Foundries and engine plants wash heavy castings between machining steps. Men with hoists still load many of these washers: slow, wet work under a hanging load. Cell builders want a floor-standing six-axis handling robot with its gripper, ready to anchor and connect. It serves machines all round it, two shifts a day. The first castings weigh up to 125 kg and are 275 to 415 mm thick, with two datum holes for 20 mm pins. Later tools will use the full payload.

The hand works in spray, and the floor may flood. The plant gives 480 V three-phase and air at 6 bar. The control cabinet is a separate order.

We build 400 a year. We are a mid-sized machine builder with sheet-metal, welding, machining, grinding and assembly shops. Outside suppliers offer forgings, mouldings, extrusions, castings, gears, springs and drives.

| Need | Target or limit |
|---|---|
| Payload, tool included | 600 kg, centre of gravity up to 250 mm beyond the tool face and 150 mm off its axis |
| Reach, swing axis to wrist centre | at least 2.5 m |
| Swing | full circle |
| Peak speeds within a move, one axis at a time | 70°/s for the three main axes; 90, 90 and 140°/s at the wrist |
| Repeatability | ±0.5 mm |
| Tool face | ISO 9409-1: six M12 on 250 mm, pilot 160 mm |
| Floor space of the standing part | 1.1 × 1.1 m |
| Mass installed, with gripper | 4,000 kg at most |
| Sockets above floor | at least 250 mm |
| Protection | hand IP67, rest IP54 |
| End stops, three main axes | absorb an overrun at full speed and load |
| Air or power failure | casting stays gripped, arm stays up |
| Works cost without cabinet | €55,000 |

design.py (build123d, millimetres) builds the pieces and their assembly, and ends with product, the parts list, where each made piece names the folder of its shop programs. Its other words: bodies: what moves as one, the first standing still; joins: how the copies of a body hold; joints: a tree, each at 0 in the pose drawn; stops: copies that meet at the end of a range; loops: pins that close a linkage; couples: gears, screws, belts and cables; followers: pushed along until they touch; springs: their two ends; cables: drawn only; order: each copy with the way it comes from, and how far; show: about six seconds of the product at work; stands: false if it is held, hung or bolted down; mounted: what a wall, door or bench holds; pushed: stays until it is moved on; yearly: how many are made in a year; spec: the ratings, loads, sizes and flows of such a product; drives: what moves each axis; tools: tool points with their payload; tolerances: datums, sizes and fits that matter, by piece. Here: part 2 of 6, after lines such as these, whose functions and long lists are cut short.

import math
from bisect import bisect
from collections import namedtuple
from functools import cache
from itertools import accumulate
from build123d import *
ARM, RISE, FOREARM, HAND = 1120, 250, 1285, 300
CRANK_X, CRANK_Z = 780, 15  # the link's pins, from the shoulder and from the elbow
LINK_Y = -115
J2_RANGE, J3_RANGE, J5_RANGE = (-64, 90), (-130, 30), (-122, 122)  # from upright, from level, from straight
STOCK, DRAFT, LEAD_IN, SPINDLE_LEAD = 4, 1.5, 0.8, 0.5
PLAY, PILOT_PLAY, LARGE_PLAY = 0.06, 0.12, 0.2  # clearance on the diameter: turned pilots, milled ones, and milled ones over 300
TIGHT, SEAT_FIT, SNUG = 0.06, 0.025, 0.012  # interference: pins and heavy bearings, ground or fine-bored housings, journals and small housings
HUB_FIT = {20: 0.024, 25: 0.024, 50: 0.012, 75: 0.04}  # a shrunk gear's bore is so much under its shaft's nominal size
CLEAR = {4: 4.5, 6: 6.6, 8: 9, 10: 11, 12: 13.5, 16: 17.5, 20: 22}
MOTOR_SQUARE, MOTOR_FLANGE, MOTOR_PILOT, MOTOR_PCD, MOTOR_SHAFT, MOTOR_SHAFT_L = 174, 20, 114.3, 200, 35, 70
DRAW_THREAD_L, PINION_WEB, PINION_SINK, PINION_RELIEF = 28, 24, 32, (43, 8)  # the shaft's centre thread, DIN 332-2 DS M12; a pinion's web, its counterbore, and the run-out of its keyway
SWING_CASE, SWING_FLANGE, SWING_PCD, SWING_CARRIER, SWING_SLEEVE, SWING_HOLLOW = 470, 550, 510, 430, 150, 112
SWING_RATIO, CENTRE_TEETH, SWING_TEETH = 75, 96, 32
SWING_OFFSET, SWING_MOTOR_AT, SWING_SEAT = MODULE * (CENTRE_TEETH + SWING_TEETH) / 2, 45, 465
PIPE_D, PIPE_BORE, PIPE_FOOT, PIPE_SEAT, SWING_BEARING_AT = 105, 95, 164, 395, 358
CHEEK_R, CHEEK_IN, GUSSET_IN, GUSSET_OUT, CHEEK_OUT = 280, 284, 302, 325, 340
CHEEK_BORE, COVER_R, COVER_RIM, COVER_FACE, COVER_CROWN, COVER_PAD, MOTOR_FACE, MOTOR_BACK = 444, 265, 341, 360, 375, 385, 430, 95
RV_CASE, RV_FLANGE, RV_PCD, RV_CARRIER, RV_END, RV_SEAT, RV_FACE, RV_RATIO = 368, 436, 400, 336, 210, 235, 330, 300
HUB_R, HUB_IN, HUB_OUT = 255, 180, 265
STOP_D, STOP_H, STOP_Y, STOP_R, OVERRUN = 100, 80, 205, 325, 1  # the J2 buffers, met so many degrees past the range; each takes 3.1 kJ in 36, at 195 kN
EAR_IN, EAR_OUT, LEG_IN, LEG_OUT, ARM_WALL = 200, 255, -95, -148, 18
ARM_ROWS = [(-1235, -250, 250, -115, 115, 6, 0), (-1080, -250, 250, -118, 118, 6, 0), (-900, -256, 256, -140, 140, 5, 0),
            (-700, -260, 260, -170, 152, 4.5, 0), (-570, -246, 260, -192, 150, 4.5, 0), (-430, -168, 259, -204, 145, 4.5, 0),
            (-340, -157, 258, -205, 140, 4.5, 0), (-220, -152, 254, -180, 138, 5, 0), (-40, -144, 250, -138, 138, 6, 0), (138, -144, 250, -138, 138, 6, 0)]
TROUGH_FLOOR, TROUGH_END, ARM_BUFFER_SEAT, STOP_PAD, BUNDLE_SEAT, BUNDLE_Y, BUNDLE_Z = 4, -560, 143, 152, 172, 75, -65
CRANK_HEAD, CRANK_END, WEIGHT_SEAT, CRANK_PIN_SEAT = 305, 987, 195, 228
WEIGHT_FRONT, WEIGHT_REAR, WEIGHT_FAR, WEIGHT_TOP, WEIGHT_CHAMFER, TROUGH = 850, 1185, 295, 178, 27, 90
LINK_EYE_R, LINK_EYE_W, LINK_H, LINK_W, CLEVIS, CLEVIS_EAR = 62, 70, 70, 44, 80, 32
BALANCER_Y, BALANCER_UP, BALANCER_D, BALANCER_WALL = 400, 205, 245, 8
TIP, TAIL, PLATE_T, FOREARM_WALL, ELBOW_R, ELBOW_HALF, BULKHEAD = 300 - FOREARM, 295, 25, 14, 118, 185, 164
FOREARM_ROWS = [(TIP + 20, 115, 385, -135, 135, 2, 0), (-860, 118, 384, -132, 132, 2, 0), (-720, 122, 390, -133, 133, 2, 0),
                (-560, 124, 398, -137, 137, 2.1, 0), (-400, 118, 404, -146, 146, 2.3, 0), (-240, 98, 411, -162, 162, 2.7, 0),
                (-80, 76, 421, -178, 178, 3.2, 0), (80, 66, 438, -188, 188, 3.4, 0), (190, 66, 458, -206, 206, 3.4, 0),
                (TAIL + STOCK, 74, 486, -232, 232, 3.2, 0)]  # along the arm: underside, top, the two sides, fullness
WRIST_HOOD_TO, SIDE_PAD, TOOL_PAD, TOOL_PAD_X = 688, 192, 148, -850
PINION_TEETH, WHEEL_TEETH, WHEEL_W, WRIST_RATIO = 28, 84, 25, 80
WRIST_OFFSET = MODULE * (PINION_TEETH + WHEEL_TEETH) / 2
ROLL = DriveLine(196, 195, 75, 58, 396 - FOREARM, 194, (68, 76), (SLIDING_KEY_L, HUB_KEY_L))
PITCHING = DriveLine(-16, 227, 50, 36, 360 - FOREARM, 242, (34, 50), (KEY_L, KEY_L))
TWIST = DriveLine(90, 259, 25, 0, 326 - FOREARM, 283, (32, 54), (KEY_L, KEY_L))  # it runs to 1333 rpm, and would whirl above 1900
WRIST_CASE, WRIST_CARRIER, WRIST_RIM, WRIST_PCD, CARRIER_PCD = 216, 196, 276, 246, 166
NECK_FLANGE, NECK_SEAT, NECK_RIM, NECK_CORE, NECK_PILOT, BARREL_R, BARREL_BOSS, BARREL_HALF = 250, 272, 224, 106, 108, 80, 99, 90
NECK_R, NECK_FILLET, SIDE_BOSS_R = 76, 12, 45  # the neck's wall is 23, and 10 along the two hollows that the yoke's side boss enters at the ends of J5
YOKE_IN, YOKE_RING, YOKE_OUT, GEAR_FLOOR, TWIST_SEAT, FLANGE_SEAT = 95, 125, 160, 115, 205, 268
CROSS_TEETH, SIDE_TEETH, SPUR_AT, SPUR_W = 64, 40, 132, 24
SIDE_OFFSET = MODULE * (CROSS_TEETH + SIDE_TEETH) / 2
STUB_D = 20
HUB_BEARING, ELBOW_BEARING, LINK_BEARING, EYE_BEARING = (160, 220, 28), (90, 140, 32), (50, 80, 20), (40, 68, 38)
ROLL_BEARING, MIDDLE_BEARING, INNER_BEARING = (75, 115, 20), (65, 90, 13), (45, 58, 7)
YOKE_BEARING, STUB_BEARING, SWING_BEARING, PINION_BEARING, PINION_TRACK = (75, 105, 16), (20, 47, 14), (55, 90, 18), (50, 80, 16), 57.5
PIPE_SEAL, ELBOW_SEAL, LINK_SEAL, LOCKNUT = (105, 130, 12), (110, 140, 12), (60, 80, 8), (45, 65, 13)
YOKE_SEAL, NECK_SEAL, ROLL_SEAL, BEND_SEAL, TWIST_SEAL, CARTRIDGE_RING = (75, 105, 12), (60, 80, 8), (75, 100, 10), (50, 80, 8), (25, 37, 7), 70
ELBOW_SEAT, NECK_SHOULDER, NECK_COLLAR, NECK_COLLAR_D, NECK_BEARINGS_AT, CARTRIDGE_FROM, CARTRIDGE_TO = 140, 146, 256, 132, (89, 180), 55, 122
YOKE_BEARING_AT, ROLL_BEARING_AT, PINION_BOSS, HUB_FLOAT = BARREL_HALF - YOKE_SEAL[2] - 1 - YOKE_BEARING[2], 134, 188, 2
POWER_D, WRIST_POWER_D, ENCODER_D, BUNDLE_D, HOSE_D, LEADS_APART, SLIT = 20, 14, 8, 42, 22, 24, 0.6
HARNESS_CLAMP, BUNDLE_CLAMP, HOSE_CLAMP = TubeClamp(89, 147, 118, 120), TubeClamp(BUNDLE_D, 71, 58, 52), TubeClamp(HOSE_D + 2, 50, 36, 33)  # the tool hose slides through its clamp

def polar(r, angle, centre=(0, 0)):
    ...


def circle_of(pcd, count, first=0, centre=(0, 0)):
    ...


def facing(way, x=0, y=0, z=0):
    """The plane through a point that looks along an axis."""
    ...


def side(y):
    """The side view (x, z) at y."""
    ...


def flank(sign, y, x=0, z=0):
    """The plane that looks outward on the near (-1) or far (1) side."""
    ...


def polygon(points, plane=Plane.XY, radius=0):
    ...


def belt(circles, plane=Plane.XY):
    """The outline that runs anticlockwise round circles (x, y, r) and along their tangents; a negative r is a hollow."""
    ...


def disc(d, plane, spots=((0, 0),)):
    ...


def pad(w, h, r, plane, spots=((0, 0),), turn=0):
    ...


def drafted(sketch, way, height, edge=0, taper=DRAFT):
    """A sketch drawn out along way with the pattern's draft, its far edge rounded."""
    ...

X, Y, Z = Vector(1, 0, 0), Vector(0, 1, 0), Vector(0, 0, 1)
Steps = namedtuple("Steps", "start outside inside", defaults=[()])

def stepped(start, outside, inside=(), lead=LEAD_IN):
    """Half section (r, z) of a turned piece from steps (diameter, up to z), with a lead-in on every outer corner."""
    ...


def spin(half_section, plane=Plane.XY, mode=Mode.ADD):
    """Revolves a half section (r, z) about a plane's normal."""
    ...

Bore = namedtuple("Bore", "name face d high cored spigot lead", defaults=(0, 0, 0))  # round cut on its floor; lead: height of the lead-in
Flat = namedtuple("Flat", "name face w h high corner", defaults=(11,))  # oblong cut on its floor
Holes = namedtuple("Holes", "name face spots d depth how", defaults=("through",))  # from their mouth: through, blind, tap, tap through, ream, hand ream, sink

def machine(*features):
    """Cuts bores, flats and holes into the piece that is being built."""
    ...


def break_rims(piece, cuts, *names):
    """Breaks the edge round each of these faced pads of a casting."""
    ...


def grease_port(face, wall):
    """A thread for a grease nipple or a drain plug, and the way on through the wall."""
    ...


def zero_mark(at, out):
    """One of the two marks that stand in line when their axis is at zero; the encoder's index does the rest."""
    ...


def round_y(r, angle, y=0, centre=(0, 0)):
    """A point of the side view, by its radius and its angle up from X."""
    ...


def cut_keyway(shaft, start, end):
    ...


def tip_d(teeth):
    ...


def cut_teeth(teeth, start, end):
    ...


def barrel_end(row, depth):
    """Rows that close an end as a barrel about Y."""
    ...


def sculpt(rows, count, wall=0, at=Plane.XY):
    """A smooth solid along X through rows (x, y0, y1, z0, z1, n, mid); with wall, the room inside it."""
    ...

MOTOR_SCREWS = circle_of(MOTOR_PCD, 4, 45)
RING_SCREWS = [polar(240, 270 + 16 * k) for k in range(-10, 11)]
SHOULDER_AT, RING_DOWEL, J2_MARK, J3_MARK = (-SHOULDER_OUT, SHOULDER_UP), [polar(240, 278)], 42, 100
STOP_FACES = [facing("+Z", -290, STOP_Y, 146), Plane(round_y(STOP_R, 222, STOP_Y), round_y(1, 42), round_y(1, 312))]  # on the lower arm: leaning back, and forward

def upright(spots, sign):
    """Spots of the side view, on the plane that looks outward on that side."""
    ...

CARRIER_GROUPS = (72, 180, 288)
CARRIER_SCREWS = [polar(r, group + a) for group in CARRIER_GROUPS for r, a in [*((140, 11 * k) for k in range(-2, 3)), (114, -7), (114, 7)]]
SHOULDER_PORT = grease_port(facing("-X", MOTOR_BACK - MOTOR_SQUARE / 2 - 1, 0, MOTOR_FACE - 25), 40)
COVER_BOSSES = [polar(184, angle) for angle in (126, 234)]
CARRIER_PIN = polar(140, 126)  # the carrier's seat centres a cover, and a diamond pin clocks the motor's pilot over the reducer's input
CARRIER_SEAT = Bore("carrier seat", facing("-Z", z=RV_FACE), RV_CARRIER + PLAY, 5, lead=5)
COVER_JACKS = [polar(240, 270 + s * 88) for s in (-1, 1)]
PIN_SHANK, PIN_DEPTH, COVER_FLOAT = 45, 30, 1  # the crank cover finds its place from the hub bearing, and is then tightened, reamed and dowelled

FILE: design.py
def cover_cuts(sign):
    """The shoulder cover on the near (-1) or far (1) side; its Z is the shoulder axis, outward."""
    pin, play = -sign * BALANCER_UP, LARGE_PLAY if sign > 0 else COVER_FLOAT
    return [
        Bore("spigot end", facing("-Z", z=RV_FACE - 5), CHEEK_BORE + 30, STOCK, cored=RV_CARRIER - 30),
        Bore("flange and spigot", facing("-Z", z=CHEEK_OUT), 2 * COVER_R - 12, 15, spigot=CHEEK_BORE - play, lead=15),
        CARRIER_SEAT,
        Bore("motor seat", facing("+Z", MOTOR_BACK, 0, MOTOR_FACE), 250, STOCK, cored=100),
        Bore("motor pilot", facing("+Z", MOTOR_BACK, 0, MOTOR_FACE - 12), MOTOR_PILOT + PILOT_PLAY, 12, cored=100, lead=12),
        Bore("pin boss", facing("+Z", 0, pin, COVER_CROWN), 90, STOCK),
        Bore("pin seat", facing("+Z", 0, pin, COVER_CROWN - PIN_DEPTH - 1), PIN_SHANK, PIN_DEPTH + 1, lead=PIN_DEPTH + 1),
        Holes("pin screw hole", facing("-Z", 0, pin, RV_FACE - 5), [(0, 0)], CLEAR[12], 20),
        Holes("carrier screw seats", facing("+Z", z=COVER_PAD + 2), CARRIER_SCREWS, 25, 2, "sink"),
        Holes("ring screw seats", facing("+Z", z=COVER_FACE + 2), upright(RING_SCREWS, sign), 28, 2, "sink"),
        Holes("carrier holes", facing("+Z", z=COVER_PAD), CARRIER_SCREWS, CLEAR[16], COVER_PAD - RV_FACE),
        Holes("ring holes", facing("+Z", z=COVER_FACE), upright(RING_SCREWS, sign), CLEAR[16], COVER_FACE - CHEEK_OUT),
        Holes("motor threads", facing("+Z", MOTOR_BACK, 0, MOTOR_FACE), MOTOR_SCREWS, 12, 24, "tap"),
        Holes("carrier pin hole", facing("-Z", *CARRIER_PIN, RV_FACE), [(0, 0)], 12, 12, "hand ream"),
        Holes("cheek dowel hole", facing("+Z", z=COVER_FACE + 2), upright(RING_DOWEL, sign), 12, COVER_FACE + 3 - CHEEK_OUT, "hand ream"),
        Holes("jacking threads", facing("+Z", z=COVER_FACE + 2), upright(COVER_JACKS, sign), 12, COVER_FACE + 2 - CHEEK_OUT, "tap through"),
        Holes("eyebolt threads", facing("+Z", z=COVER_PAD), COVER_BOSSES, 12, 20, "tap"),
        *SHOULDER_PORT,
    ]


@cache
def cast_cover(sign):
    if sign > 0:
        with BuildPart() as cover:
            mirror(cast_cover(-1), Plane.XZ)
        return cover.part
    spigot, under, crown = CHEEK_BORE / 2 + STOCK, CHEEK_OUT - STOCK, COVER_CROWN - 2
    with BuildPart() as cover:
        spin([(0, RV_FACE - STOCK), (RV_CARRIER / 2 - 6, RV_FACE - STOCK), (RV_CARRIER / 2 - STOCK, under - 15), (spigot - 1, under - 15), (spigot, under), (COVER_R - 8, under),
              (COVER_R - 7, COVER_RIM), (COVER_R, COVER_RIM), (COVER_R - 1, COVER_FACE - 1), (COVER_R - 4, COVER_FACE + 2), (221, COVER_FACE + 2), (214, crown - 3), (204, crown), (0, crown)])
        for group in CARRIER_GROUPS:
            kidney = [(*polar(140, group - 22), 18), (*polar(124, group), 36), (*polar(140, group + 22), 18), (*polar(114, group + 7), 18), (*polar(114, group - 7), 18)]
            add(drafted(belt(kidney, Plane.XY.offset(crown)), Z, COVER_PAD + 2 - crown, taper=8))
        add(drafted(pad(MOTOR_SQUARE + 2, MOTOR_SQUARE + 2, 18, Plane.XY.offset(crown), [(MOTOR_BACK, 0)]), Z, MOTOR_FACE + STOCK - crown))
        add(drafted(pad(90, 204, 14, Plane.XY.offset(crown), [(62, 0)]), Z, COVER_PAD + 2 - crown, taper=8))
        add(drafted(disc(38, Plane.XY.offset(crown), COVER_BOSSES), Z, COVER_PAD - crown, taper=8))
        add(drafted(disc(90, Plane.XY.offset(COVER_FACE), [(0, BALANCER_UP)]), Z, COVER_CROWN + STOCK - COVER_FACE, taper=8))
        spin([(0, 310), (51, 310), (50, COVER_RIM), (53, 440), (0, 440)], facing("+Z", MOTOR_BACK), Mode.SUBTRACT)
    return cover.part


def make_crank_cover():
    with BuildPart() as cover:
        add(cast_cover(-1))
        machine(*cover_cuts(-1))
    return cover.part


def make_arm_cover():
    with BuildPart() as cover:
        add(cast_cover(1))
        machine(*cover_cuts(1))
    return cover.part


HUB_SCREWS = circle_of(RV_PCD, 18)
HUB_WELL = [(0, RV_END - 4), (RV_CASE / 2 - STOCK - 1, RV_END - 4), (RV_CASE / 2 - STOCK, RV_SEAT + STOCK), (226, RV_SEAT + STOCK), (228, 290), (0, 290)]


def hub_cuts(sign):
    return [Bore("reducer seat", flank(sign, RV_SEAT), RV_FLANGE + 8, STOCK, cored=RV_CASE - 12),
            Bore("reducer pilot", flank(sign, RV_END - 1), RV_CASE + PLAY / 2, RV_SEAT - RV_END + 1, cored=RV_CASE - 12, lead=RV_SEAT - RV_END + 1),
            Holes("reducer threads", flank(sign, RV_SEAT), HUB_SCREWS, 16, RV_SEAT - HUB_IN, "tap through")]


ELBOW_SCREWS = circle_of(156, 6)
CABLE_COVER_SCREWS = [(-800, -22), (-625, -75), (-625, 78)]
ARM_BUFFER, ARM_STOP = (-418, -62), (-880, 228)  # the forearm's tail meets the first, the buffers of crank and counterweight the second and its twin
RAMP = Plane((TROUGH_END, LINK_Y, 106), X.rotate(Axis.Y, -18), Z.rotate(Axis.Y, -18))
ARM_BUFFER_FACE = Plane((*ARM_BUFFER, ARM_BUFFER_SEAT), RAMP.x_dir, RAMP.z_dir)
ARM_INLET, BUNDLE_FACE = (-420, 15), facing("+Z", -298, 15, BUNDLE_SEAT)
ARM_DRAIN = grease_port(facing("-Y", -125, HUB_IN + 12), RV_END - 4 - HUB_IN - 12)  # behind the reducer, so that new grease must pass through it
EAR_BOSSES, EAR_BOSS_TOP = [(32 - ARM, s * (EAR_IN + EAR_OUT) / 2) for s in (-1, 1)], 122
HUB_DEPTH = HUB_BEARING[2] + HUB_FLOAT  # the two reducers fix arm and crank along the axis, so the hub bearing's outer ring slides in its seat
ARM_CUTS = [
    *hub_cuts(1),
    Bore("leg face", flank(-1, -LEG_OUT), 290, STOCK, cored=190),
    HUB_SEAT := Bore("hub bearing seat", flank(-1, -LEG_OUT - HUB_DEPTH), HUB_BEARING[1] + PLAY / 2, HUB_DEPTH, cored=200, lead=HUB_DEPTH),
    Holes("guard threads", facing("-Y", y=HUB_IN), [polar(234, angle) for angle in range(-130, 131, 20)], 8, 12, "tap"),
    *[cut for s in (-1, 1) for cut in (
        Bore("ear face", flank(s, EAR_OUT, -ARM), 216, STOCK, cored=96),
        Bore("ear bore", flank(s, EAR_IN - 1, -ARM), ELBOW_SEAL[0], 56, cored=100, lead=56),
        Holes("elbow pin threads", flank(s, EAR_OUT, -ARM), ELBOW_SCREWS, 10, 24, "tap"))],
    CABLE_COVER_THREADS := Holes("cover threads", facing("+Z", z=TROUGH_FLOOR), CABLE_COVER_SCREWS, 8, ARM_WALL, "tap through"),
    ARM_BUFFER_THREAD := Holes("buffer thread", ARM_BUFFER_FACE, [(0, 0)], 10, 18, "tap"),
    BUNDLE_THREADS := Holes("clamp threads", BUNDLE_FACE, circle_of(BUNDLE_CLAMP.apart, 2, 90), 6, 15, "tap"),
    Holes("eyebolt threads", facing("+Z", z=EAR_BOSS_TOP), EAR_BOSSES, 12, 22, "tap"),
    *ARM_DRAIN,
    zero_mark(round_y(HUB_R, J2_MARK + 90, HUB_OUT - 11), round_y(1, J2_MARK + 90)),
]


def arm_hollows(wall=0):
    """The trough and the ramp into which the forearm's tail sinks as the arm stretches, and the ledge that clears the crank as it folds."""
    plan = [(-1000, 62 - EAR_IN), (TROUGH_END - 60, 62 - EAR_IN), (TROUGH_END - 60, 90), (-860, EAR_IN - 62), (-1000, EAR_IN - 62)]
    trough = drafted(belt([(x, y, 60 + wall) for x, y in plan], Plane.XY.offset(170)), -Z, 170 - TROUGH_FLOOR + wall, 16 + wall)
    ramp = drafted(pad(320 + 2 * wall, 162 + 2 * wall, 20 + wall, RAMP.offset(80)), -RAMP.z_dir, 80 + wall, 6)
    ledge = [(-300 - wall, -120 - wall), (-300 - wall, 250), (-880, 250), (-880, 148 - wall), (-590 - wall / 2, 104 - wall), (-470 - wall, 34 - wall)]
    leaning = Plane((0, 6 + wall - HUB_IN, 0), X, -Y.rotate(Axis.X, -DRAFT))
    return [trough, ramp, drafted(polygon(ledge, leaning, 20), leaning.z_dir, 120, taper=0)]


@cache
def arm_room():
    """The hollow of the lower arm with its openings."""
    with BuildPart() as room:
        add(sculpt(ARM_ROWS[2:8], 14, ARM_WALL))
        extrude(pad(550, 700, 0, Plane.XY, [(-575, 0)]), 300, both=True, mode=Mode.INTERSECT)
        for hollow in arm_hollows(ARM_WALL):
            add(hollow, mode=Mode.SUBTRACT)
        extrude(pad(500, 100, 0, Plane.XY.offset(TROUGH_FLOOR - ARM_WALL + 2), [(-700, -220)]), 200, mode=Mode.SUBTRACT)
        extrude(disc(86, Plane.XY.offset(ARM_BUFFER_SEAT - 38), [ARM_BUFFER]), 60, mode=Mode.SUBTRACT)
        extrude(pad(130, 90, 35, facing("+X", -920), [(BUNDLE_Y, BUNDLE_Z)]), 680)
        extrude(pad(50, 280, 20, facing("+X", -330), [(STOP_Y - 2, -40)]), 76)
    return room.part


@cache
def arm_skin():
    with BuildPart() as arm:
        add(sculpt([*barrel_end(ARM_ROWS[0], 115), *ARM_ROWS[1:-1], *barrel_end(ARM_ROWS[-1], -138)[::-1]], 40))
        extrude(pad(520, 2 * EAR_IN, 60, Plane.XY, [(-1130, 0)]), 300, both=True, mode=Mode.SUBTRACT)
        extrude(pad(550, HUB_IN + 20 - LEG_IN, 50, Plane.XY, [(0, (HUB_IN + 20 + LEG_IN) / 2)]), 300, both=True, mode=Mode.SUBTRACT)
        for hollow in arm_hollows():
            add(hollow, mode=Mode.SUBTRACT)
        spin([(0, HUB_IN + 12), (140, HUB_IN + 12), (160, HUB_IN), (HUB_R - 6, HUB_IN), (HUB_R, HUB_IN + 6), (HUB_R, HUB_OUT - 5), (HUB_R - 5, HUB_OUT), (0, HUB_OUT)], flank(1, 0))
        extrude(disc(282, side(LEG_IN + 2)), LEG_IN + 2 - LEG_OUT + STOCK)
        extrude(disc(204, side(LEG_IN + 10)), 100, mode=Mode.SUBTRACT)
        for s in (-1, 1):
            extrude(disc(204, flank(s, EAR_IN, -ARM)), EAR_OUT + STOCK - EAR_IN)
        extrude(disc(ELBOW_SEAL[0] - 2 * STOCK, side(0), [(-ARM, 0)]), 300, both=True, mode=Mode.SUBTRACT)
        extrude(pad(130, 32, 14, side(EAR_IN + 24), [(-935, 36)]), 40, mode=Mode.SUBTRACT)
        add(drafted(pad(60, 44, 14, Plane.XY.offset(60), [(ARM_STOP[0], s * ARM_STOP[1]) for s in (-1, 1)]), Z, STOP_PAD - 60))
        add(drafted(disc(38, Plane.XY.offset(70), EAR_BOSSES), Z, EAR_BOSS_TOP - 70))
        back, lug = STOP_FACES
        add(drafted(pad(STOP_D + 14, STOP_D + 2, 24, Plane.XY, [(back.origin.X, STOP_Y - 2)]), Z, back.origin.Z))
        heel, toe = ((point.X, point.Z) for reach in (62, -58) for point in [lug.from_local_coords((reach, 0))])
        lug_room = drafted(pad(260, STOP_D + 2, 10, Plane.XY, [(heel[0] - 130, STOP_Y - 2)]), -Z, 300, taper=1)
        add(lug_room & drafted(polygon([(heel[0] + 4, 20), (-440, 20), (-440, -150), toe, (heel[0] + 4, heel[1] + 3.6)], side(0), 8), Y, 300, taper=0))
        spin(HUB_WELL, flank(1, 0), Mode.SUBTRACT)
        add(drafted(disc(68, Plane.XY.offset(ARM_BUFFER_SEAT + 25), [ARM_BUFFER]), -Z, 45).split(ARM_BUFFER_FACE, Keep.TOP), mode=Mode.SUBTRACT)
        add(drafted(disc(56, Plane.XY.offset(ARM_BUFFER_SEAT - 25), [ARM_BUFFER]), Z, 40).split(ARM_BUFFER_FACE, Keep.BOTTOM))
        add(drafted(pad(36, BUNDLE_CLAMP.length + 8, 6, BUNDLE_FACE.offset(-42)), Z, 42))
    return arm.part


@cache
def arm_windows():
    """The cable inlet in the arm's back, and the hand hole under the plate in the trough."""
    return [drafted(pad(130, 64, 28, Plane.XY.offset(170), [ARM_INLET]), -Z, 70), drafted(pad(92, 100, 30, Plane.XY.offset(TROUGH_FLOOR + 5), [(-690, -20)]), -Z, 30)]


@cache
def cast_lower_arm():
    with BuildPart() as arm:
        add(arm_skin())
        add([arm_room(), *arm_windows()], mode=Mode.SUBTRACT)
    return arm.part


def make_lower_arm():
    with BuildPart() as arm:
        add(cast_lower_arm())
        machine(*ARM_CUTS)
        break_rims(arm, ARM_CUTS, "ear face")
    return arm.part


WEIGHT_SCREWS = [(948, 132), (950, 32), (890, 10)]
WEIGHT_SLOPE, WEIGHT_EYE = Plane((885, ARM_STOP[1], 155), Y, Z.rotate(Axis.Y, -WEIGHT_CHAMFER)), (985, 110)
CRANK_SLOPE = Plane(Pos(0, -ARM_STOP[1] - HUB_IN, 0) * WEIGHT_SLOPE.offset(1).location * Rot(0, -DRAFT, 0) * Pos(HUB_IN - ARM_STOP[1], 0, 0))
CRANK_PIN_SCREWS, CLAMP_SCREWS = circle_of(100, 6), circle_of(130, 6)
CRANK_BOSS, SPIGOT_END = LINK_Y - CLEVIS / 2, LEG_OUT + HUB_BEARING[2]
CRANK_DRAIN = grease_port(facing("+Y", y=-HUB_IN), RV_END - 4 - HUB_IN)
CLAMP_HOLES = Holes("clamp ring holes", flank(-1, RV_END - 12), CLAMP_SCREWS, CLEAR[8], RV_END - 12 + SPIGOT_END)  # driven from outside, before the reducer goes in
WEIGHT_HOLES = Holes("counterweight holes", side(22 - CRANK_HEAD), WEIGHT_SCREWS, CLEAR[20], CRANK_HEAD - 22 - WEIGHT_SEAT)
CRANK_CUTS = [
    Bore("spigot end", facing("+Y", y=SPIGOT_END), 200, STOCK, cored=90),
    HUB_SPIGOT := Bore("bearing spigot", facing("+Y", y=LEG_OUT), 220, HUB_BEARING[2], spigot=HUB_BEARING[0] - PLAY / 3, lead=HUB_BEARING[2]),
    Holes("clamp screw seats", flank(-1, RV_END - 4), CLAMP_SCREWS, 25, 8, "sink"), CLAMP_HOLES,
    *CRANK_DRAIN,
    zero_mark(round_y(HUB_R - 2, J3_MARK, 13 - HUB_OUT), round_y(1, J3_MARK)),
    Bore("pin boss", facing("+Y", CRANK_X, CRANK_BOSS, CRANK_Z), 110, STOCK),
    Flat("counterweight seat", facing("+Y", 922, -WEIGHT_SEAT, 45), 156, 290, WEIGHT_SEAT - HUB_IN),
    *hub_cuts(-1),
    Bore("pin flange seat", flank(-1, CRANK_PIN_SEAT, CRANK_X, CRANK_Z), 140, STOCK),
    Bore("pin bore", flank(-1, -CRANK_BOSS - 1, CRANK_X, CRANK_Z), LINK_BEARING[0], 74, cored=38, lead=74),
    Holes("pin threads", flank(-1, CRANK_PIN_SEAT, CRANK_X, CRANK_Z), CRANK_PIN_SCREWS, 8, 21, "tap"),
    Holes("counterweight screw seats", side(-CRANK_HEAD), WEIGHT_SCREWS, 38, 22, "sink"),
    WEIGHT_HOLES,
    CRANK_BUFFER_THREAD := Holes("buffer thread", CRANK_SLOPE, [(0, 0)], 10, 18, "tap"),
]


@cache
def crank_slot():
    """Cores out the crank's head but for a column round each screw."""
    with BuildPart() as slot:
        extrude(pad(24, 150, 10, facing("+X", 890, -250, 62)), CRANK_END + 50 - 890)
        extrude(disc(50, side(0), WEIGHT_SCREWS), CRANK_HEAD, mode=Mode.SUBTRACT)
    return slot.part


@cache
def cast_crank():
    end = CRANK_END - 14
    with BuildPart() as crank:
        edge = [(0, 0, HUB_R), (290, -200, -70), (556, -158, -22), (604, -166, 14), (650, -164, 14), (745, -143, -60), (850, -45, 30), (end, -22, 14), (end, 156, 14), (880, 126, 40), (560, 508, -400)]
        add(drafted(belt(edge, side(-HUB_IN)), -Y, HUB_OUT - HUB_IN, 7))
        head = [(835, -40, 16), (880, -46, 16), (end - 5, -18, 16), (end - 5, 151, 16), (925, 149, 16), (850, 80, 16)]
        add(drafted(belt(head, side(10 - HUB_OUT)), -Y, CRANK_HEAD - HUB_OUT + 10, 6))
        extrude(pad(160, 200, 0, CRANK_SLOPE), 40, mode=Mode.SUBTRACT)
        panel = [(315, -92, 20), (545, -96, 20), (640, -58, 20), (630, 64, 20), (320, 76, 20)]
        add(drafted(belt(panel, side(-HUB_OUT)), Y, 14, taper=30), mode=Mode.SUBTRACT)
        pocket = [(262, -92, 14), (620, -100, 24), (668, -60, 14), (668, 75, 14), (480, 290, -200), (228, 152, 14), (0, 0, -254)]
        add(drafted(belt(pocket, side(-HUB_IN)), -Y, 46, 8, taper=3), mode=Mode.SUBTRACT)
        spin(HUB_WELL, flank(-1, 0), Mode.SUBTRACT)
        spin([(48, -HUB_IN), (92, -HUB_IN), (88, SPIGOT_END + STOCK), (51, SPIGOT_END + STOCK)], facing("+Y"))
        add(drafted(disc(100, side(-HUB_IN), [(CRANK_X, CRANK_Z)]), Y, HUB_IN + CRANK_BOSS + STOCK, taper=5))
        spin([(0, 140), (20, 140), (19, HUB_IN), (21, CRANK_PIN_SEAT + STOCK), (76, CRANK_PIN_SEAT + STOCK), (84, CRANK_HEAD + 5), (0, CRANK_HEAD + 5)], flank(-1, 0, CRANK_X, CRANK_Z), Mode.SUBTRACT)
        add(crank_slot(), mode=Mode.SUBTRACT)
    return crank.part


def make_crank():
    with BuildPart() as crank:
        add(cast_crank())
        machine(*CRANK_CUTS)
    return crank.part


WEIGHT_CUTS = [
    Flat("seat", flank(-1, WEIGHT_SEAT, 912, 52), 154, 290, 10),
    Holes("threads", side(-WEIGHT_SEAT), WEIGHT_SCREWS, 20, WEIGHT_SEAT + LINK_Y - TROUGH / 2, "tap through"),
    Holes("eyebolt thread", facing("+Z", z=WEIGHT_TOP + 12), [WEIGHT_EYE], 16, 30, "tap"),
    WEIGHT_BUFFER_THREAD := Holes("buffer thread", WEIGHT_SLOPE, [(0, 0)], 10, 18, "tap"),
]


@cache
def weight_slots():
    """Slots from below keep every wall under 60."""
    with BuildPart() as slots:
        for x0, x1, y in ((1030, 1095, -222), (900, 1135, -8), (900, 1132, 70), (900, 1118, 148), (900, 1090, 226)):
            extrude(pad(x1 - x0, 30, 12, Plane.XY.offset(-120), [((x0 + x1) / 2, y)]), WEIGHT_TOP - 42 + 120)
    return slots.part


@cache
def weight_skin():
    seat = -WEIGHT_SEAT - 2 * STOCK + 1
    with BuildPart() as weight:
        plan = [(WEIGHT_FRONT + 16, seat + 16, 16), (CRANK_END - 3, seat - 6, -6), (CRANK_END + 19, 16 - CRANK_HEAD, 16), (1046, 16 - CRANK_HEAD, 16), (1122, -135, 50),
                (WEIGHT_REAR - 560, 0, 560), (1098, WEIGHT_FAR - 16, 16), (WEIGHT_FRONT + 16, WEIGHT_FAR - 16, 16)]
        add(drafted(belt(plan, Plane.XY.offset(-75)), Z, WEIGHT_TOP + 75, 7, taper=1))
        extrude(polygon([(800, -79), (1200, -10), (1200, -100), (800, -100)], side(0)), 400, both=True, mode=Mode.SUBTRACT)
        split(bisect_by=WEIGHT_SLOPE, keep=Keep.BOTTOM)
        add(drafted(pad(90, 80, 6, Plane.XY.offset(WEIGHT_TOP + 1), [(CRANK_END + 15, -CRANK_HEAD)]), -Z, 34, taper=3), mode=Mode.SUBTRACT)
        add(drafted(disc(44, Plane.XY.offset(WEIGHT_TOP), [WEIGHT_EYE]), Z, 12, taper=12))
        loft([polygon([(LINK_Y + s * (TROUGH / 2 + (z - floor) / 50), z) for s, z in ((-1, floor), (1, floor), (1, floor + 220), (-1, floor + 220))], facing("+X", x))
              for x, floor in ((840, -20), (1200, 50))], mode=Mode.SUBTRACT)
    return weight.part


@cache
def cast_counterweight():
    with BuildPart() as weight:
        add(weight_skin())
        add(weight_slots(), mode=Mode.SUBTRACT)
    return weight.part


def make_counterweight():
    with BuildPart() as weight:
        add(cast_counterweight())
        machine(*WEIGHT_CUTS)
    return weight.part


LINK_CUTS = [cut for way, s in (("+Z", 1), ("-Z", -1)) for x in (0, -ARM) for cut in (
    Bore("eye face", facing(way, x, 0, s * LINK_EYE_W / 2), 2 * LINK_EYE_R + 8, STOCK, cored=66),
    Bore("bearing seat", facing(way, x, 0, s * 5), LINK_BEARING[1] - TIGHT, 30, cored=68, lead=30))]
LINK_PORTS = [grease_port(facing("-Y", x, -LINK_EYE_R), 28) for x in (0, -ARM)]
LINK_HOLES = [cut for port in LINK_PORTS for cut in port]


@cache
def cast_link():
    with BuildPart() as link:
        add(drafted(pad(ARM - 90, LINK_H, 8, Plane.XY, [(-ARM / 2, 0)]), Z, LINK_W / 2, 4))
        add(drafted(pad(ARM - 190, LINK_H - 26, 14, Plane.XY.offset(LINK_W / 2), [(-ARM / 2, 0)]), -Z, 7, taper=20), mode=Mode.SUBTRACT)
        add(drafted(disc(2 * LINK_EYE_R, Plane.XY, [(0, 0), (-ARM, 0)]), Z, LINK_EYE_W / 2 + STOCK))
        for x in (0, -ARM):
            spin([(0, 0), (35, 0), (36.5, 40), (0, 40)], facing("+Z", x), Mode.SUBTRACT)
        mirror(about=Plane.XY)
    return link.part


def make_link():
    with BuildPart() as link:
        add(cast_link())
        machine(*LINK_CUTS, *LINK_HOLES)
    return link.part


ON_ITS_SIDE = Plane((0, 0, 0), X, -Y)  # the forearm parts in its middle plane
CASE_SCREWS = [polar(WRIST_PCD / 2, group + a) for group in range(0, 360, 90) for a in (-27, -9, 9, 27)]  # in groups, so that a straight driver passes the wrist's barrel
OUTPUT_SCREWS, FLANGE_SCREWS = circle_of(CARRIER_PCD, 16), circle_of(130, 16)
PLATE_SCREWS = [(s * y, z) for s in (-1, 1) for y, z in ((112, 200), (186, 110), (24, -136))]
PLATE_DOWELS = [(s * 158, 160) for s in (-1, 1)]
SIDE_COVER, SIDE_SCREWS = (70, 205), [(x, z) for x in (-62, 62) for z in (-48, 48)]
SIDE_PADS = [flank(-1, y, SIDE_COVER[0] + x, SIDE_COVER[1]) for x, y in ((-110, 188), (110, 209))]
ELBOW_OUTLET = Holes("grease outlet", facing("+Z", BULKHEAD + 16, 0, 468), [(0, 0)], 12, 28, "tap through")  # across the gear room from its nipple, and its vent when the forearm is raised
TUNNEL_DRAIN = grease_port(facing("-Z", TIP + 90, 0, RISE - TOOL_PAD), 34)  # shows a leaking seal
CLEVIS_NEAR, CLEVIS_FAR = LINK_Y - CLEVIS / 2 - CLEVIS_EAR, LINK_Y + CLEVIS / 2 + CLEVIS_EAR
CLEVIS_PLAY, LINK_CAP_SEAT = 1, CLEVIS_NEAR + 2
TAIL_FACE, TIP_FACE = facing("+X", TAIL, 0, RISE), facing("-X", TIP, 0, RISE)
BOX_FACE, BOX_SCREWS = facing("+X", TAIL, BUNDLE_Y, 15), [(-68, 0), (68, 0)]
HOSE_FACE, END_CAP = flank(1, 142, TOOL_PAD_X, RISE - 20), (0, 130, 10)
PINION_FACE = facing("+X", PINION_BOSS, *polar(WRIST_OFFSET, ROLL.motor_at, (0, RISE)))

FOREARM_CUTS = [
    *[cut for s in (-1, 1) for cut in (
        Bore("elbow face", flank(s, ELBOW_HALF), 190, STOCK, cored=120),
        Bore("elbow bearing seat", flank(s, ELBOW_SEAT), ELBOW_BEARING[1] - TIGHT, 45, cored=124, lead=45),
        Bore("end cap seat", flank(s, ELBOW_SEAT - END_CAP[2] - 1), END_CAP[1] - TIGHT, END_CAP[2] + 1, cored=124, lead=END_CAP[2] + 1))],
    Flat("side pad", flank(-1, SIDE_PAD, *SIDE_COVER), 166, 138, 2 * STOCK),
    SIDE_THREADS := Holes("side cover threads", flank(-1, SIDE_PAD, *SIDE_COVER), SIDE_SCREWS, 6, 14, "tap"),
    Bore("link pin face", facing("+Y", CRANK_X, CLEVIS_FAR, CRANK_Z), 116, STOCK, cored=36),
    Bore("link pin bore", facing("+Y", CRANK_X, CLEVIS_FAR - 40, CRANK_Z), LINK_SEAL[0], 40, cored=40, lead=40),
    Bore("link cap seat", facing("-Y", CRANK_X, LINK_CAP_SEAT, CRANK_Z), 70, LINK_CAP_SEAT - CLEVIS_NEAR, cored=36),
    Bore("link pin bore", facing("-Y", CRANK_X, LINK_CAP_SEAT + 40, CRANK_Z), LINK_BEARING[0], 40, cored=40, lead=40),
    Flat("tail face", facing("+X", TAIL, 0, 293), 476, 398, STOCK),
    HOSE_THREADS := Holes("hose clamp threads", HOSE_FACE, circle_of(HOSE_CLAMP.apart, 2, 90), 6, 11, "tap"),
    ROLL_SEAT := Bore("roll bearing seat", facing("+X", ROLL_BEARING_AT, 0, RISE), ROLL_BEARING[1] - SEAT_FIT, BULKHEAD - ROLL_BEARING_AT, cored=86, lead=BULKHEAD - ROLL_BEARING_AT),
    Flat("junction box seat", BOX_FACE, 176, 100, STOCK),
    ROLL_SEAL_SEAT := Bore("roll seal seat", ROLL_SEAT.face.offset(-ROLL_SEAL[2] - 1), ROLL_SEAL[1] - TIGHT, ROLL_SEAL[2] + 1, cored=86, lead=ROLL_SEAL[2] + 1),
    PINION_SEAT := Bore("pinion bearing seat", PINION_FACE.offset(-PINION_BEARING[2]), PINION_BEARING[1] - SEAT_FIT, PINION_BEARING[2], cored=68, lead=PINION_BEARING[2]),
    Flat("clevis", facing("-Z", CRANK_X + 2, LINK_Y + CLEVIS_PLAY / 2, CRANK_Z + 44), 112, CLEVIS + CLEVIS_PLAY, 88),
    Holes("motor plate threads", TAIL_FACE, PLATE_SCREWS, 12, 24, "tap"),
    PLATE_DOWEL_HOLES := Holes("dowel holes", TAIL_FACE, PLATE_DOWELS, 12, 12, "hand ream"),
    Holes("junction box threads", BOX_FACE, BOX_SCREWS, 6, 15, "tap"),
    Bore("tip face", TIP_FACE, WRIST_RIM + 20, STOCK, cored=200),
    Bore("reducer pilot", TIP_FACE.offset(-24), WRIST_CASE + PILOT_PLAY, 24, cored=206, lead=24),
    Holes("reducer threads", TIP_FACE, CASE_SCREWS, 10, 22, "tap"),
    Flat("equipment pad", facing("+Z", TOOL_PAD_X, 0, RISE + TOOL_PAD), 130, 100, STOCK),
    Holes("equipment threads", facing("+Z", TOOL_PAD_X, 0, RISE + TOOL_PAD), [(-35, 0), (35, 0)], 12, 16, "tap"),
    *[Holes("side pad threads", face, [(0, -24), (0, 24)], 8, 10, "tap") for face in SIDE_PADS],
    ELBOW_OUTLET, *TUNNEL_DRAIN,
    zero_mark((TIP + 10, 0, RISE + WRIST_RIM / 2 + 2), Z),
]


@cache
def forearm_room():
    """The shaft tunnel and the gear room behind its bulkhead, both closed against spray."""
    with BuildPart() as room:
        add(sculpt(FOREARM_ROWS, 20, FOREARM_WALL, ON_ITS_SIDE))
        with BuildSketch(side(0)):
            for start, end, floor in ((TIP + 60, BULKHEAD - 30, 114), (BULKHEAD, TAIL - 36, 124)):
                Polygon((start, floor), (end, floor), (end, 2 * RISE), (start, 2 * RISE), align=None)
        extrude(amount=300, both=True, mode=Mode.INTERSECT)
        extrude(disc(140, facing("+X", ROLL_BEARING_AT - 18, 0, RISE)), 30, mode=Mode.SUBTRACT)
        extrude(disc(PINION_BEARING[1] + 42, PINION_FACE), BULKHEAD - PINION_BOSS - 5, mode=Mode.SUBTRACT)
        extrude(disc(PINION_BEARING[1] - 10, PINION_FACE), -PINION_BEARING[2] - STOCK)
        pilot, step = WRIST_CASE / 2 - STOCK, ROLL_BEARING_AT + STOCK
        spin([(0, TIP - 60), (pilot, TIP - 60), (pilot, TIP + 20), (pilot + 9, TIP + 23), (pilot + 9, TIP + 70), (45, TIP + 70), (45, step), (52, step), (52, BULKHEAD + 5), (0, BULKHEAD + 5)],
             facing("+X", z=RISE))
        lobes = [(*polar(WRIST_OFFSET, PITCHING.motor_at), 46), (*polar(40, 35), 125), (*polar(WRIST_OFFSET, TWIST.motor_at), 46), (*polar(40, 145), 125), (*polar(WRIST_OFFSET, ROLL.motor_at), 46), (0, -12, 102)]
        extrude(belt(lobes, facing("+X", TAIL - 40, 0, RISE)), 100)
        extrude(pad(96, 70, 20, side(-120), [SIDE_COVER]), 120)
    return room.part


@cache
def keel_room():
    """The hollow keel, open below for the bundle."""
    with BuildPart() as room:
        extrude(disc(126, side(0)), ELBOW_HALF + 50, both=True)
        extrude(polygon([(0, 30), (-200, 30), (-200, -170), (215, -170), (215, -20)], side(BUNDLE_Y)), 26, both=True)
        extrude(disc(BUNDLE_D + 14, facing("+X", 200, BUNDLE_Y, 15)), 150)
        extrude(belt([(0, 0, ELBOW_R - 20), (250, -12, 22), (244, 76, 22), (-95, 80, 20)], side(0)), ELBOW_SEAT - 16, both=True)
        extrude(pad(150, 112, 20, side(0), [(187, 34)]), ELBOW_HALF - 32, both=True)
    return room.part


@cache
def forearm_skin():
    keel = [(0, 0, ELBOW_R), (TAIL + STOCK - 22, -32, 22), (TAIL + STOCK - 22, 160, 22), (-130, 190, 24)]
    ear = [(250, -32, 22), (CRANK_X, CRANK_Z, 60), (250, 52, 22)]
    with BuildPart() as forearm:
        add(sculpt(FOREARM_ROWS, 24, at=ON_ITS_SIDE))
        spin([(0, TIP - STOCK), (WRIST_RIM / 2 + 2, TIP - STOCK), (WRIST_RIM / 2 + 2, TIP + 36), (126, TIP + 70), (0, TIP + 70)], facing("+X", z=RISE))
        for s in (-1, 1):
            add(drafted(belt(keel, side(0)), Y * s, ELBOW_HALF - 12, 14))
            add(drafted(disc(184, flank(s, 160)), Y * s, ELBOW_HALF + STOCK - 160))
            add(drafted(pad(120, 84, 14, Plane.XY.offset(RISE + s * 120), [(TOOL_PAD_X, 0)]), Z * s, TOOL_PAD - 120 + (STOCK if s > 0 else 0), taper=8))
        add(drafted(belt(ear, side(CLEVIS_NEAR + CLEVIS_EAR - 3)), -Y, CLEVIS_EAR - 3, 5))
        add(drafted(belt(ear, side(CLEVIS_FAR - CLEVIS_EAR + 3)), Y, CLEVIS_EAR - 5, 5))
        add(drafted(polygon([(330, 58), (415, -28), (700, 60)], side(CLEVIS_NEAR), 9), Y, 12, taper=30), mode=Mode.SUBTRACT)
        extrude(pad(420, 22, 10, side(LINK_Y), [(490, 56)]), CLEVIS / 2 + 8, both=True)
        for s in (-1, 1):
            extrude(disc(84, side(LINK_Y + s * (CLEVIS / 2 - 3)), [(CRANK_X, CRANK_Z)]), 10, dir=Y * s)
        extrude(disc(106, side(CLEVIS_FAR + STOCK), [(CRANK_X, CRANK_Z)]), 12)
        extrude(disc(LINK_BEARING[0] - 2 * STOCK, side(0), [(CRANK_X, CRANK_Z)]), 200, mode=Mode.SUBTRACT)
        add(drafted(pad(156, 128, 16, side(-165), [SIDE_COVER]), -Y, SIDE_PAD + STOCK - 165))
        add([drafted(pad(48, 88, 14, face.offset(-24)), -Y, 24, taper=8) for face in SIDE_PADS])
        add(drafted(disc(38, ELBOW_OUTLET.face.offset(-22)), Z, 22, taper=8))
        add(drafted(pad(42, HOSE_CLAMP.length + 12, 10, HOSE_FACE.offset(-28)), Y, 28, taper=8))
    return forearm.part


@cache
def cast_forearm():
    with BuildPart() as forearm:
        add(forearm_skin())
        add(forearm_room(), mode=Mode.SUBTRACT)
        add(keel_room(), mode=Mode.SUBTRACT)
    return forearm.part


def make_forearm():
    with BuildPart() as forearm:
        add(cast_forearm())
        machine(*FOREARM_CUTS)
        break_rims(forearm, FOREARM_CUTS, "tip face", "elbow face", "link pin face", "equipment pad")
    return forearm.part


NECK_RIB, NECK_SCREWS = [(104, 68), (150, 84), (NECK_FLANGE + 4, 106)], circle_of(120, 8, 22.5 / 2)
WRIST_BODY_CUTS = [
    Bore("flange rim", facing("+X", NECK_SEAT + 4), NECK_RIM + 12, STOCK, cored=110),
    Bore("carrier seat", facing("+X", NECK_SEAT), WRIST_CARRIER + PILOT_PLAY, 4, cored=110, lead=4),
    Bore("cartridge flange seat", facing("+X", NECK_COLLAR), NECK_COLLAR_D + 2, NECK_SEAT - NECK_COLLAR, cored=96),
    NECK_BORE := Bore("cartridge seat", facing("+X", NECK_SHOULDER), NECK_PILOT, NECK_COLLAR - NECK_SHOULDER, cored=100, lead=NECK_COLLAR - NECK_SHOULDER),
    Holes("carrier threads", facing("+X", NECK_SEAT), OUTPUT_SCREWS, 12, 23, "tap"),
    NECK_THREADS := Holes("cartridge threads", facing("+X", NECK_COLLAR), NECK_SCREWS, 6, 14, "tap"),
    Bore("reducer face", flank(1, BARREL_HALF), 210, STOCK, cored=110),
    Bore("reducer pilot", flank(1, BARREL_HALF - 6), 124 + PILOT_PLAY, 6, cored=114, lead=6),
    Holes("reducer threads", flank(1, BARREL_HALF), OUTPUT_SCREWS, 12, 23, "tap"),
    Bore("bearing face", flank(-1, BARREL_HALF), 170, STOCK, cored=90),
    YOKE_SEAT := Bore("yoke bearing seat", flank(-1, YOKE_BEARING_AT), YOKE_BEARING[1] - SEAT_FIT, BARREL_HALF - YOKE_BEARING_AT, cored=94, lead=BARREL_HALF - YOKE_BEARING_AT),
]
WRIST_MARKS = [zero_mark((NECK_SEAT - 6, 0, NECK_RIM / 2), Z), zero_mark((*NECK_RIB[1], 0), Y)]


@cache
def cast_wrist_body():
    end, back, bearing = BARREL_HALF + STOCK, NECK_SEAT + 4 + STOCK, 6 - YOKE_BEARING_AT
    with BuildPart() as wrist:
        with BuildSketch() as barrel:
            Polygon((0, end), (-BARREL_BOSS, end), (-BARREL_BOSS, 62), (-BARREL_R, 42), (-BARREL_R, -end), (0, -end), align=None)
            fillet([v for v in barrel.vertices() if abs(v.Y) < BARREL_HALF], 20)
        revolve(axis=Axis.Y)
        with BuildSketch() as neck:
            Polygon((0, 0), (back, 0), (back, NECK_RIM / 2), (NECK_FLANGE + 4, NECK_RIM / 2), (218, NECK_R), (0, NECK_R), align=None)
            fillet(neck.vertices().sort_by_distance((218, NECK_R))[0], 20)
        revolve(axis=Axis.X)
        fillet(wrist.edges(Select.NEW), NECK_FILLET)
        for s in (-1, 1):
            hollow = [(*polar(SIDE_OFFSET, s * (180 - J5_RANGE[1] + run_out)), SIDE_BOSS_R + 2) for run_out in (0, 24)]
            add(drafted(belt(hollow, side(-end)), Y, end + 54, 30, taper=0), mode=Mode.SUBTRACT)
            add(drafted(polygon([*((x, -y) for x, y in NECK_RIB), *NECK_RIB[::-1]]), Z * s, 9, taper=5))
        spin([(0, -end), (48, -end), (48, bearing), (58, bearing + 10), (58, end), (0, end)], facing("+Y"), Mode.SUBTRACT)
        spin(stepped(0, [(NECK_CORE, NECK_SHOULDER + STOCK), (NECK_PILOT - 2 * STOCK, NECK_COLLAR + STOCK), (NECK_COLLAR_D - 6, back)], lead=0), facing("+X"), Mode.SUBTRACT)
    return wrist.part


def make_wrist_body():
    with BuildPart() as wrist:
        add(cast_wrist_body())
        machine(*WRIST_BODY_CUTS, *WRIST_MARKS)
    return wrist.part


GEAR_CASE = [(0, 0, 104), (-SIDE_OFFSET, 0, 73)]  # round the two spur gears
GEAR_COVER_SCREWS = [*(polar(95, a) for a in (-90, -30, 30, 90)), *(polar(64, a, (-SIDE_OFFSET, 0)) for a in (105, 180, 255))]
CARTRIDGE_SCREWS = circle_of(91, 4, 45)
CARTRIDGE_THREADS = [Holes("cartridge threads", flank(-1, GEAR_FLOOR, x), CARTRIDGE_SCREWS, 6, 12, "tap") for x in (0, -SIDE_OFFSET)]
YOKE_MARKS = [zero_mark((WRIST_RIM / 2 + 1, YOKE_IN + 8, 0), X), zero_mark((10 - TWIST_SEAT, 0, WRIST_RIM / 2 + 1), Z)]
YOKE_CUTS = [
    Bore("bend reducer face", flank(1, YOKE_RING), WRIST_RIM + 10, STOCK, cored=200),
    Bore("bend reducer pilot", flank(1, YOKE_IN - 1), WRIST_CASE + PILOT_PLAY, 31, cored=206, lead=31),
    Holes("bend reducer threads", flank(1, YOKE_RING), CASE_SCREWS, 10, 21, "tap"),
    Flat("cover face", flank(-1, YOKE_OUT, -50), 330, 230, STOCK),
    *[cut for x in (0, -SIDE_OFFSET) for cut in (
        Bore("cartridge seat", flank(-1, GEAR_FLOOR, x), 108, STOCK, cored=64),
        Bore("cartridge bore", flank(-1, CARTRIDGE_FROM - 1 if x else YOKE_IN - 1, x), YOKE_BEARING[0] + PLAY, 61 if x else 21, cored=66, lead=61 if x else 21))],
    Holes("cover threads", flank(-1, YOKE_OUT), GEAR_COVER_SCREWS, 6, 15, "tap"),
    Bore("twist reducer face", facing("-X", -TWIST_SEAT), WRIST_RIM + 12, STOCK, cored=190),
    Bore("twist reducer pilot", facing("-X", 12 - TWIST_SEAT), WRIST_CASE + PILOT_PLAY, 12, cored=66, lead=12),
    Holes("twist reducer threads", facing("-X", -TWIST_SEAT), CASE_SCREWS, 10, 18, "tap"),
]


@cache
def cast_yoke():
    front, rim = TWIST_SEAT + STOCK, WRIST_RIM / 2
    with BuildPart() as yoke:
        spin([(0, SIDE_OFFSET - 20), (32, SIDE_OFFSET - 20), (52, 160), (100, 172), (rim - 4, 178), (rim + 1, 183), (rim + 1, front), (0, front)], facing("-X"))
        add(drafted(belt([(0, 0, rim + 1), (-180, 50, 20), (-180, -50, 20)], side(YOKE_IN)), Y, YOKE_RING + STOCK - YOKE_IN))
        case = belt([(x, y, r + 1.5) for x, y, r in GEAR_CASE], side(-YOKE_IN - 9))
        add([drafted(case, Y, 9, 8), drafted(case, -Y, YOKE_OUT + STOCK - YOKE_IN - 9)])
        spin([(0, -42), (31, -42), (SIDE_BOSS_R, -28), (SIDE_BOSS_R, 45), (48, 55), (48, YOKE_IN + 5), (0, YOKE_IN + 5)], flank(-1, 0, -SIDE_OFFSET))
        extrude(polygon([(-120, -25), (-180, -55), (-180, 55), (-120, 25)], side(-YOKE_IN - 5)), 30, dir=Y)
        add(drafted(belt([(x, y, r - 16) for x, y, r in GEAR_CASE], side(-YOKE_OUT - STOCK)), Y, YOKE_OUT - GEAR_FLOOR), mode=Mode.SUBTRACT)
        add(drafted(disc(WRIST_CASE - 2 * STOCK, side(YOKE_RING + STOCK)), -Y, YOKE_RING + STOCK - YOKE_IN + 1), mode=Mode.SUBTRACT)
        spin([(0, YOKE_IN - 1), (33, YOKE_IN - 1), (34, 130), (0, 130)], flank(-1, 0), Mode.SUBTRACT)
        spin([(0, -34), (26, -34), (36.5, -24), (36.5, 42), (34, 48), (34, 90), (35, 130), (0, 130)], flank(-1, 0, -SIDE_OFFSET), Mode.SUBTRACT)
        spin([(0, SIDE_OFFSET), (30, SIDE_OFFSET), (36, SIDE_OFFSET + 18), (36, TWIST_SEAT - 8), (103, TWIST_SEAT - 8), (104, front), (0, front)], facing("-X"), Mode.SUBTRACT)
    return yoke.part


def make_yoke():
    with BuildPart() as yoke:
        add(cast_yoke())
        machine(*YOKE_CUTS, *CARTRIDGE_THREADS, *YOKE_MARKS)
        break_rims(yoke, YOKE_CUTS, "cover face", "twist reducer face")
    return yoke.part


GEAR_COVER_HOLES = Holes("screw holes", facing("+Z", z=8), GEAR_COVER_SCREWS, CLEAR[6], 8)
WRIST_PORT = grease_port(facing("+Z", 40, 0, 34), 14)  # the grease goes on through the open stub bearings, the mitre gears and the J5 and J6 reducers
GEAR_COVER_CUTS = [Flat("joint face", facing("-Z", -50), 330, 230, STOCK), Holes("screw seats", facing("+Z", z=10), GEAR_COVER_SCREWS, 12, 2, "sink"), GEAR_COVER_HOLES, *WRIST_PORT]


@cache
def cast_gear_cover():
    with BuildPart() as cover:
        add(drafted(belt(GEAR_CASE, Plane.XY.offset(-STOCK)), Z, 10 + STOCK, 1.5))
        add(drafted(disc(174, Plane.XY.offset(10)), Z, 24, 7, taper=4))
        add(drafted(disc(158, Plane.XY.offset(-STOCK)), Z, 24 + STOCK, 5, taper=4), mode=Mode.SUBTRACT)
    return cover.part


def make_gear_cover():
    with BuildPart() as cover:
        add(cast_gear_cover())
        machine(*GEAR_COVER_CUTS)
    return cover.part


# ================================================================ turned pieces: half sections about Z, and their holes
CENTRE_GEAR_Z, CENTRE_GEAR_SEAT, CENTRE_GEAR_SCREWS = (322, 352), 326, circle_of(131, 6)
CENTRE_GEAR = stepped(CENTRE_GEAR_Z[0], [(tip_d(CENTRE_TEETH), CENTRE_GEAR_Z[1])], [(SWING_SLEEVE + PLAY, CENTRE_GEAR_SEAT), (SWING_HOLLOW, CENTRE_GEAR_Z[1])])
CENTRE_GEAR_HOLES = Holes("screw holes", facing("+Z", z=CENTRE_GEAR_Z[1]), CENTRE_GEAR_SCREWS, CLEAR[8], 26)


def make_centre_gear():
    with BuildPart() as gear:
        spin(CENTRE_GEAR)
        machine(CENTRE_GEAR_HOLES)
        cut_teeth(CENTRE_TEETH, *CENTRE_GEAR_Z)
    return gear.part


Spur = namedtuple("Spur", "teeth shaft hub start face end outside inside", defaults=[(), ()])  # keyed: hub from start to face, teeth from face to end
MOTOR_SEAT = TAIL + PLATE_T
# Each pinion slides onto its motor's keyed shaft, and a screw draws its web against the shaft's end, so that no press force reaches bearings or encoder
DRAW_SEAT = MOTOR_SHAFT_L + PINION_WEB
DRAW_THREAD = Holes("centre thread", facing("+Z", z=MOTOR_SHAFT_L), [(0, 0)], 12, DRAW_THREAD_L, "tap")
PINION_SOCKET = [(MOTOR_SHAFT + PLAY / 2, MOTOR_SHAFT_L), (CLEAR[12], DRAW_SEAT)]
KEYWAY_RELIEF = Bore("keyway's run-out", facing("+Z", z=MOTOR_SHAFT_L - PINION_RELIEF[1]), *PINION_RELIEF)
SWING_FACE, SWING_JOURNAL = SWING_SEAT - CENTRE_GEAR_Z[1] - 2, SWING_SEAT - SWING_BEARING_AT
# The teeth of the J1 and J4 pinions lie beyond their motor's shaft, so each has a bearing of its own next to them; the motor is turned on slack screws to find its place
SWING_PINION = Spur(SWING_TEETH, MOTOR_SHAFT, 0, 10, SWING_FACE, SWING_SEAT - CENTRE_GEAR_Z[0],
                    [(SWING_BEARING[0] - 2, SWING_JOURNAL - SWING_BEARING[2]), (SWING_BEARING[0] + SNUG, SWING_JOURNAL), (64, SWING_FACE), (tip_d(SWING_TEETH), SWING_SEAT - CENTRE_GEAR_Z[0])])
ROLL_PINION, BEND_PINION, TWIST_PINION = (Spur(PINION_TEETH, MOTOR_SHAFT, 54, 10, MOTOR_SEAT - line.wheel_x - WHEEL_W - 1, MOTOR_SEAT - line.wheel_x + 1) for line in (ROLL, PITCHING, TWIST))
ROLL_PINION = ROLL_PINION._replace(outside=[(ROLL_PINION.hub, ROLL_PINION.face), (tip_d(PINION_TEETH), ROLL_PINION.end), (56, MOTOR_SEAT - PINION_BOSS),
                                            (PINION_BEARING[0] + SNUG, MOTOR_SEAT - PINION_BOSS + PINION_BEARING[2])])
TWIST_PINION = TWIST_PINION._replace(outside=[(TWIST_PINION.hub, TWIST_PINION.face), (tip_d(PINION_TEETH), TWIST_PINION.end), (TWIST_PINION.hub, DRAW_SEAT)])
# Each wheel stops on its shaft's end and runs in the wheel before it; the bulkhead and the motor plate shut the stack in. No bearing lies over a shrunk seat.
WHEEL_TIP, BEARING_PLAY = tip_d(WHEEL_TEETH), PLAY / 3
ROLL_BACK, BEND_BACK, TWIST_BACK = (line.wheel_x + WHEEL_W for line in (ROLL, PITCHING, TWIST))
MIDDLE_AT, INNER_AT = ROLL_BACK - MIDDLE_BEARING[2], (BEND_BACK - INNER_BEARING[2], TAIL)
ROLL_HUB, BEND_SEAL_AT, TWIST_SEAL_AT = ROLL_BEARING_AT + ROLL_BEARING[2], MIDDLE_AT - BEND_SEAL[2] - 2, PITCHING.end - TWIST_SEAL[2] - 1  # a lip seal rides on each of the three shafts
ROLL_WHEEL = Spur(WHEEL_TEETH, ROLL.d, 0, ROLL_HUB, ROLL.wheel_x, ROLL_BACK, [(90, ROLL_HUB + 3), (102, ROLL.wheel_x), (WHEEL_TIP, ROLL_BACK)],
                  [(ROLL.d - HUB_FIT[ROLL.d], ROLL.end), (68, BEND_SEAL_AT), (BEND_SEAL[1] - TIGHT, MIDDLE_AT), (MIDDLE_BEARING[1] + BEARING_PLAY, ROLL_BACK)])
BEND_WHEEL = Spur(WHEEL_TEETH, PITCHING.d, 0, MIDDLE_AT, PITCHING.wheel_x, BEND_BACK, [(MIDDLE_BEARING[0] + SNUG, ROLL_BACK), (72, PITCHING.wheel_x), (WHEEL_TIP, BEND_BACK)],
                  [(PITCHING.d + 2, ROLL_BACK - 2), (PITCHING.d - HUB_FIT[PITCHING.d], PITCHING.end), (44, INNER_AT[0] - 1), (54, INNER_AT[0]), (INNER_BEARING[1] + BEARING_PLAY, BEND_BACK)])
TWIST_WHEEL = Spur(WHEEL_TEETH, TWIST.d, 0, INNER_AT[0], TWIST.wheel_x, TWIST_BACK,
                   [(INNER_BEARING[0] + SNUG, BEND_BACK), (50, TWIST.wheel_x), (WHEEL_TIP, TWIST_BACK), (50, TAIL), (INNER_BEARING[0] + SNUG, TAIL + INNER_BEARING[2])],
                   [(TWIST.d + 2, TWIST.wheel_x - 2), (TWIST.d - HUB_FIT[TWIST.d], TWIST.end), (21, TAIL + INNER_BEARING[2])])
CROSS_GEAR, SIDE_GEAR = (Spur(teeth, STUB_D, 33, CARTRIDGE_TO, SPUR_AT, SPUR_AT + SPUR_W) for teeth in (CROSS_TEETH, SIDE_TEETH))


def spur_steps(spur):
    outside = spur.outside or [(spur.hub, spur.face), (tip_d(spur.teeth), spur.end)]
    return outside, spur.inside or [(spur.shaft - HUB_FIT[spur.shaft], outside[-1][1])]


def spur_gear(spur):
    outside, inside = spur_steps(spur)
    with BuildPart() as gear:
        spin(stepped(spur.start, outside, inside))
        cut_keyway(spur.shaft, spur.start, inside[-1][1])
        cut_teeth(spur.teeth, spur.face, spur.end)
    return gear.part


def pinion_steps(spur):
    outside = spur.outside or [(spur.hub, spur.face), (tip_d(spur.teeth), spur.end)]
    return Steps(spur.start, outside, PINION_SOCKET + [(PINION_SINK, outside[-1][1])] * (outside[-1][1] > DRAW_SEAT))


def motor_pinion(spur):
    with BuildPart() as pinion:
        spin(stepped(*pinion_steps(spur)))
        machine(KEYWAY_RELIEF)
        cut_keyway(MOTOR_SHAFT, spur.start, KEYWAY_RELIEF.face.origin.Z)
        cut_teeth(spur.teeth, spur.face, spur.end)
    return pinion.part


def make_swing_pinion():
    return motor_pinion(SWING_PINION)
